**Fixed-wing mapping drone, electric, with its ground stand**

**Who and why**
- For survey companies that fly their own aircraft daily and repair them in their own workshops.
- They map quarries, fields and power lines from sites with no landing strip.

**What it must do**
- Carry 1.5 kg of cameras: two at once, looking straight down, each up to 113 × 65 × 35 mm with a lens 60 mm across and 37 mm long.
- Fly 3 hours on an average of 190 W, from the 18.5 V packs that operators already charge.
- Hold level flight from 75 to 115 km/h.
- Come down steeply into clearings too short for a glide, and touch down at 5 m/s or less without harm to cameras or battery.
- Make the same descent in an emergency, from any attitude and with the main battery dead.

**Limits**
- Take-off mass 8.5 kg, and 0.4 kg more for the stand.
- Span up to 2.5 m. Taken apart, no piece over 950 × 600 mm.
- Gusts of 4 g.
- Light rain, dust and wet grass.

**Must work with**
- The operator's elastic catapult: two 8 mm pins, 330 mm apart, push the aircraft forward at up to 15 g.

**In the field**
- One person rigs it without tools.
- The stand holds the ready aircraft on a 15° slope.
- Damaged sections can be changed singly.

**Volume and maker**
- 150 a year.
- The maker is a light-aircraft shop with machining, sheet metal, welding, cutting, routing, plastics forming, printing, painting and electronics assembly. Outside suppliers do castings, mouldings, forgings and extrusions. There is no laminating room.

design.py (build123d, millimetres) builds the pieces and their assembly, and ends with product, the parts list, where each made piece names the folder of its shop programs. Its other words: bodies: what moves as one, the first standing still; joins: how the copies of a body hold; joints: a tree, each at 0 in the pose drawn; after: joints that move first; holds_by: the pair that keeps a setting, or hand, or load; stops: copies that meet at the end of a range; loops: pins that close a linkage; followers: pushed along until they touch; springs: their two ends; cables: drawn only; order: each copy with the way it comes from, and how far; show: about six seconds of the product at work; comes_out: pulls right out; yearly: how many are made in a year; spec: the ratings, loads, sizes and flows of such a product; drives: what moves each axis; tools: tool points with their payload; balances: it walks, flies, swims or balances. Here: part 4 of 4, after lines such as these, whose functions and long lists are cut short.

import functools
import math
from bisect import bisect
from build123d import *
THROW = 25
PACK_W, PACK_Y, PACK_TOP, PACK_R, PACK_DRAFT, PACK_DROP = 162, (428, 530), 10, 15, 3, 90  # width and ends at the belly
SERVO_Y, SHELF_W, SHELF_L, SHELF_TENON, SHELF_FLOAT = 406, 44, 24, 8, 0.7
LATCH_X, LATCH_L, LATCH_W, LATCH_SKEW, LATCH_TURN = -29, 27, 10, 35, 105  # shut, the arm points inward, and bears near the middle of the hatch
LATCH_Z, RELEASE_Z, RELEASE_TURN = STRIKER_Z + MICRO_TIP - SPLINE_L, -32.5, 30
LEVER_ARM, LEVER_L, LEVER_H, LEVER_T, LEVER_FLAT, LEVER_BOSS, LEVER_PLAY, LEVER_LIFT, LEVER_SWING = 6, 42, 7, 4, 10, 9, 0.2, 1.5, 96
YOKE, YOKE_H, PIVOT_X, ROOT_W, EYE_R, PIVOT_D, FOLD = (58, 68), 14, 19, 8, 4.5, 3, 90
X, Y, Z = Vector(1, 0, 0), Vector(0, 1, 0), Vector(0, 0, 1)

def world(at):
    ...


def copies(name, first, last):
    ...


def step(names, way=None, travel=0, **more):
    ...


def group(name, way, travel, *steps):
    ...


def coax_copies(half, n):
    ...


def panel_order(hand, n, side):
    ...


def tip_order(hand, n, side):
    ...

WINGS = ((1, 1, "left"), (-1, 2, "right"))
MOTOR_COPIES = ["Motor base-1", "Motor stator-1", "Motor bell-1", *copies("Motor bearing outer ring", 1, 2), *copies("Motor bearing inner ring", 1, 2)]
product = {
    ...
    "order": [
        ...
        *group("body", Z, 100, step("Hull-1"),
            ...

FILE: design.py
               *group("frame", Z, 90, step("Main bulkhead-1"), step("Camera floor-1", -Y, 20),
                      *group("release", -Y, 20, step("Release cheek-2"), step(copies("Release pin", 1, 2), X, 15), step("Release lever-1", X, 15), step("Release cheek-1", X, 15)),
                      step("Front bulkhead-1", -Y, 20), step("Battery floor-1", -Y, 20), step(copies("Battery stop", 1, 2), Z, 20), step(copies("Keel", 1, 2), -Z, 40),
                      step("Pitot post-1", Z, 20), step("Safety switch-1", Z, 15), step("Switch nut-1", -Z, 10), step(copies("Standoff", 1, 4), Z, 10), step(copies("Spacer screw", 1, 4), -Z, 10),
                      step(copies("Servo shelf", 1, 2), Y, 20), step(copies("Micro servo nut", 1, 4), -Z, 8),
                      step("Release bolt-1", -Z, 20, turn={"at": world((0, SERVO_Y, 0)), "axis": [0, 0, 1], "angle": RELEASE_TURN + 15}),
                      *[step([f"Micro servo-{n}", f"Micro servo output-{n}"], Z, 100) for n in (1, 2)], step(copies("Micro servo screw", 1, 4), Z, 25),
                      step("Release washer-1", -Z, 8), step("Release screw-1", -Z, 12), step(copies("Bulkhead cap", 1, 2), Z, 10),
                      *[move for h, n, side in WINGS for move in group(f"{side} sockets", Y, 20, step(f"Plug panel-{n}"), step([f"Root socket-{n}", *coax_copies("socket", n)], X * h, 15))],
                      step(copies("Bay wall", 1, 2), Y, 20), step("Rear bulkhead-1", Y, 20),
                      *group("tail", Y, 20, step("Keeper-1"), step("Motor rail-1", X, 10), step("Motor rail-2", -X, 10)), step("Firewall-1", Y, 20),
                      step(MOTOR_COPIES, Y, 30), step(copies("Motor screw", 1, 4), -Y, 12),
                      *group("deck", Z, 30, step("Deck-1"), step(copies("Damper", 1, 4), Z, 10), step(copies("Spacer screw", 5, 8), -Z, 10), step(copies("Spring cup", 1, 2), -Z, 30)),
                      step(copies("Ejector spring", 1, 2), -Z, 40), *group("tub", -Z, 90, step("Parachute tub-1"), step("Ejector plate-1", Z, 20)),
                      *[move for h, n, side in WINGS for move in group(f"{side} rib", X * h, 30, step(f"Body rib-{n}"), step(f"Launch lug-{n}", -X * h, 10),
                                                                       step(copies("Lug screw", 3 * n - 2, 3 * n), X * h, 20), step(copies("Lug nut", 3 * n - 2, 3 * n), -X * h, 10),
                                                                       step(f"Magnet bracket-{n}", -X * h, 10), step(f"Magnet-{n + 2}", Z, 10))],
                      step(["Main body sleeve-1", "Front body sleeve-1"], X, 350)),
               step("Nose lip-1", Z, 30), step("Pitot tube-1", -Y, 100),
               *group("power", Z, 40, step("Power board-1"), step("Battery socket-1", Z, 10)), step(copies("Board screw", 1, 4), Z, 10),
               step("Autopilot board-1", Z, 30), step(copies("Board screw", 5, 8), Z, 10),
               step(["Speed controller-1", "Survey receiver-1", "Modem-1"], Z, 50), step(copies("Unit strap", 1, 3), in_place="threaded"),
               *group("motor plugs", Z, 40, step("Motor socket-1"), step("Motor plug-1", -X, 10)), step("Cable tie-1", in_place="tied"),
               step("Camera cradle-1", Z, 50), step("Parachute-1", -Z, 70),
               *group("lid", -Z, 20, step("Hull leaf-1"), step("Hatch leaf-1", -Y, 20), step("Hatch pin-1", X, 40), step("Hatch-1", Z, 10), step("Striker-1", -Z, 10)),
               step("Latch arm-1", -Z, 10), step("Latch washer-1", -Z, 8), step("Latch screw-1", -Z, 10),
               step("Collet-1", Y, 20), step("Prop driver-1", Y, 30),
               *group("propeller", Y, 25, step("Yoke-1"), *[move for h, n, _ in WINGS for move in (step(f"Blade-{n}", X * h, 15), step(f"Blade bolt-{n}", Z * h, 25), step(f"Blade nut-{n}", -Z * h, 10))]),
               step("Spinner-1", Y, 12)),
        *[move for name in ("Main joiner", "Front joiner") for move in group(name.lower(), X, 580, step(f"{name}-1"), *[step(f"{name} nose-{n}", X * h, 15) for h, n, _ in WINGS])],
        *[move for order in (panel_order, tip_order) for wing in WINGS for move in order(*wing)],  # both panels go on before a tip, or the stand tips over
        step(["Camera-1", "Multispectral camera-1"], Z, 80), step(copies("Camera strap", 1, 2), in_place="threaded"),
        step("Battery-1", Z, 70), step(copies("Battery strap", 1, 2), in_place="threaded"), step("Battery plug-1", -Y, 12),
        *group("cover", Z, 100, step("Cover-1"), step(["Front catch-1", "Rear catch-1", "Landing pad-1", *copies("Magnet seat", 1, 2)], -Z, 30), step(copies("Magnet", 1, 2), -Z, 10)),
    ],
    "show": [
        {"move": {"propeller": 180, "first blade": FOLD, "second blade": FOLD}, "seconds": 0.5},  # the spin throws the blades open
        {"move": {"propeller": 900, "left elevon": THROW, "right elevon": THROW}, "seconds": 1, "steady": True},  # climb
        {"move": {"propeller": 1620, "left elevon": -THROW, "right elevon": THROW}, "seconds": 1, "steady": True},  # turn onto the next line
        {"move": {"propeller": 2340, "left elevon": THROW, "right elevon": -THROW}, "seconds": 1, "steady": True},
        {"move": {"propeller": 2520, "left elevon": 0, "right elevon": 0}, "seconds": 0.6},
        {"move": {"first blade": 0, "second blade": 0, "latch": LATCH_TURN}, "seconds": 0.6},  # landing
        {"move": {"hatch": 180}, "seconds": 0.7},
        {"move": {"parachute": PACK_DROP}, "seconds": 0.6},
        {"move": {"release": RELEASE_TURN}, "seconds": 0.3},  # on the ground, the canopy is let go
        {"move": {"lever": LEVER_SWING}, "seconds": 0.3},
    ],
    "spec": {"size": [2220, 820, None], "grams": 8500 + 400, "volts": 18.5, "watts": 190, "run_hours": 3},
}
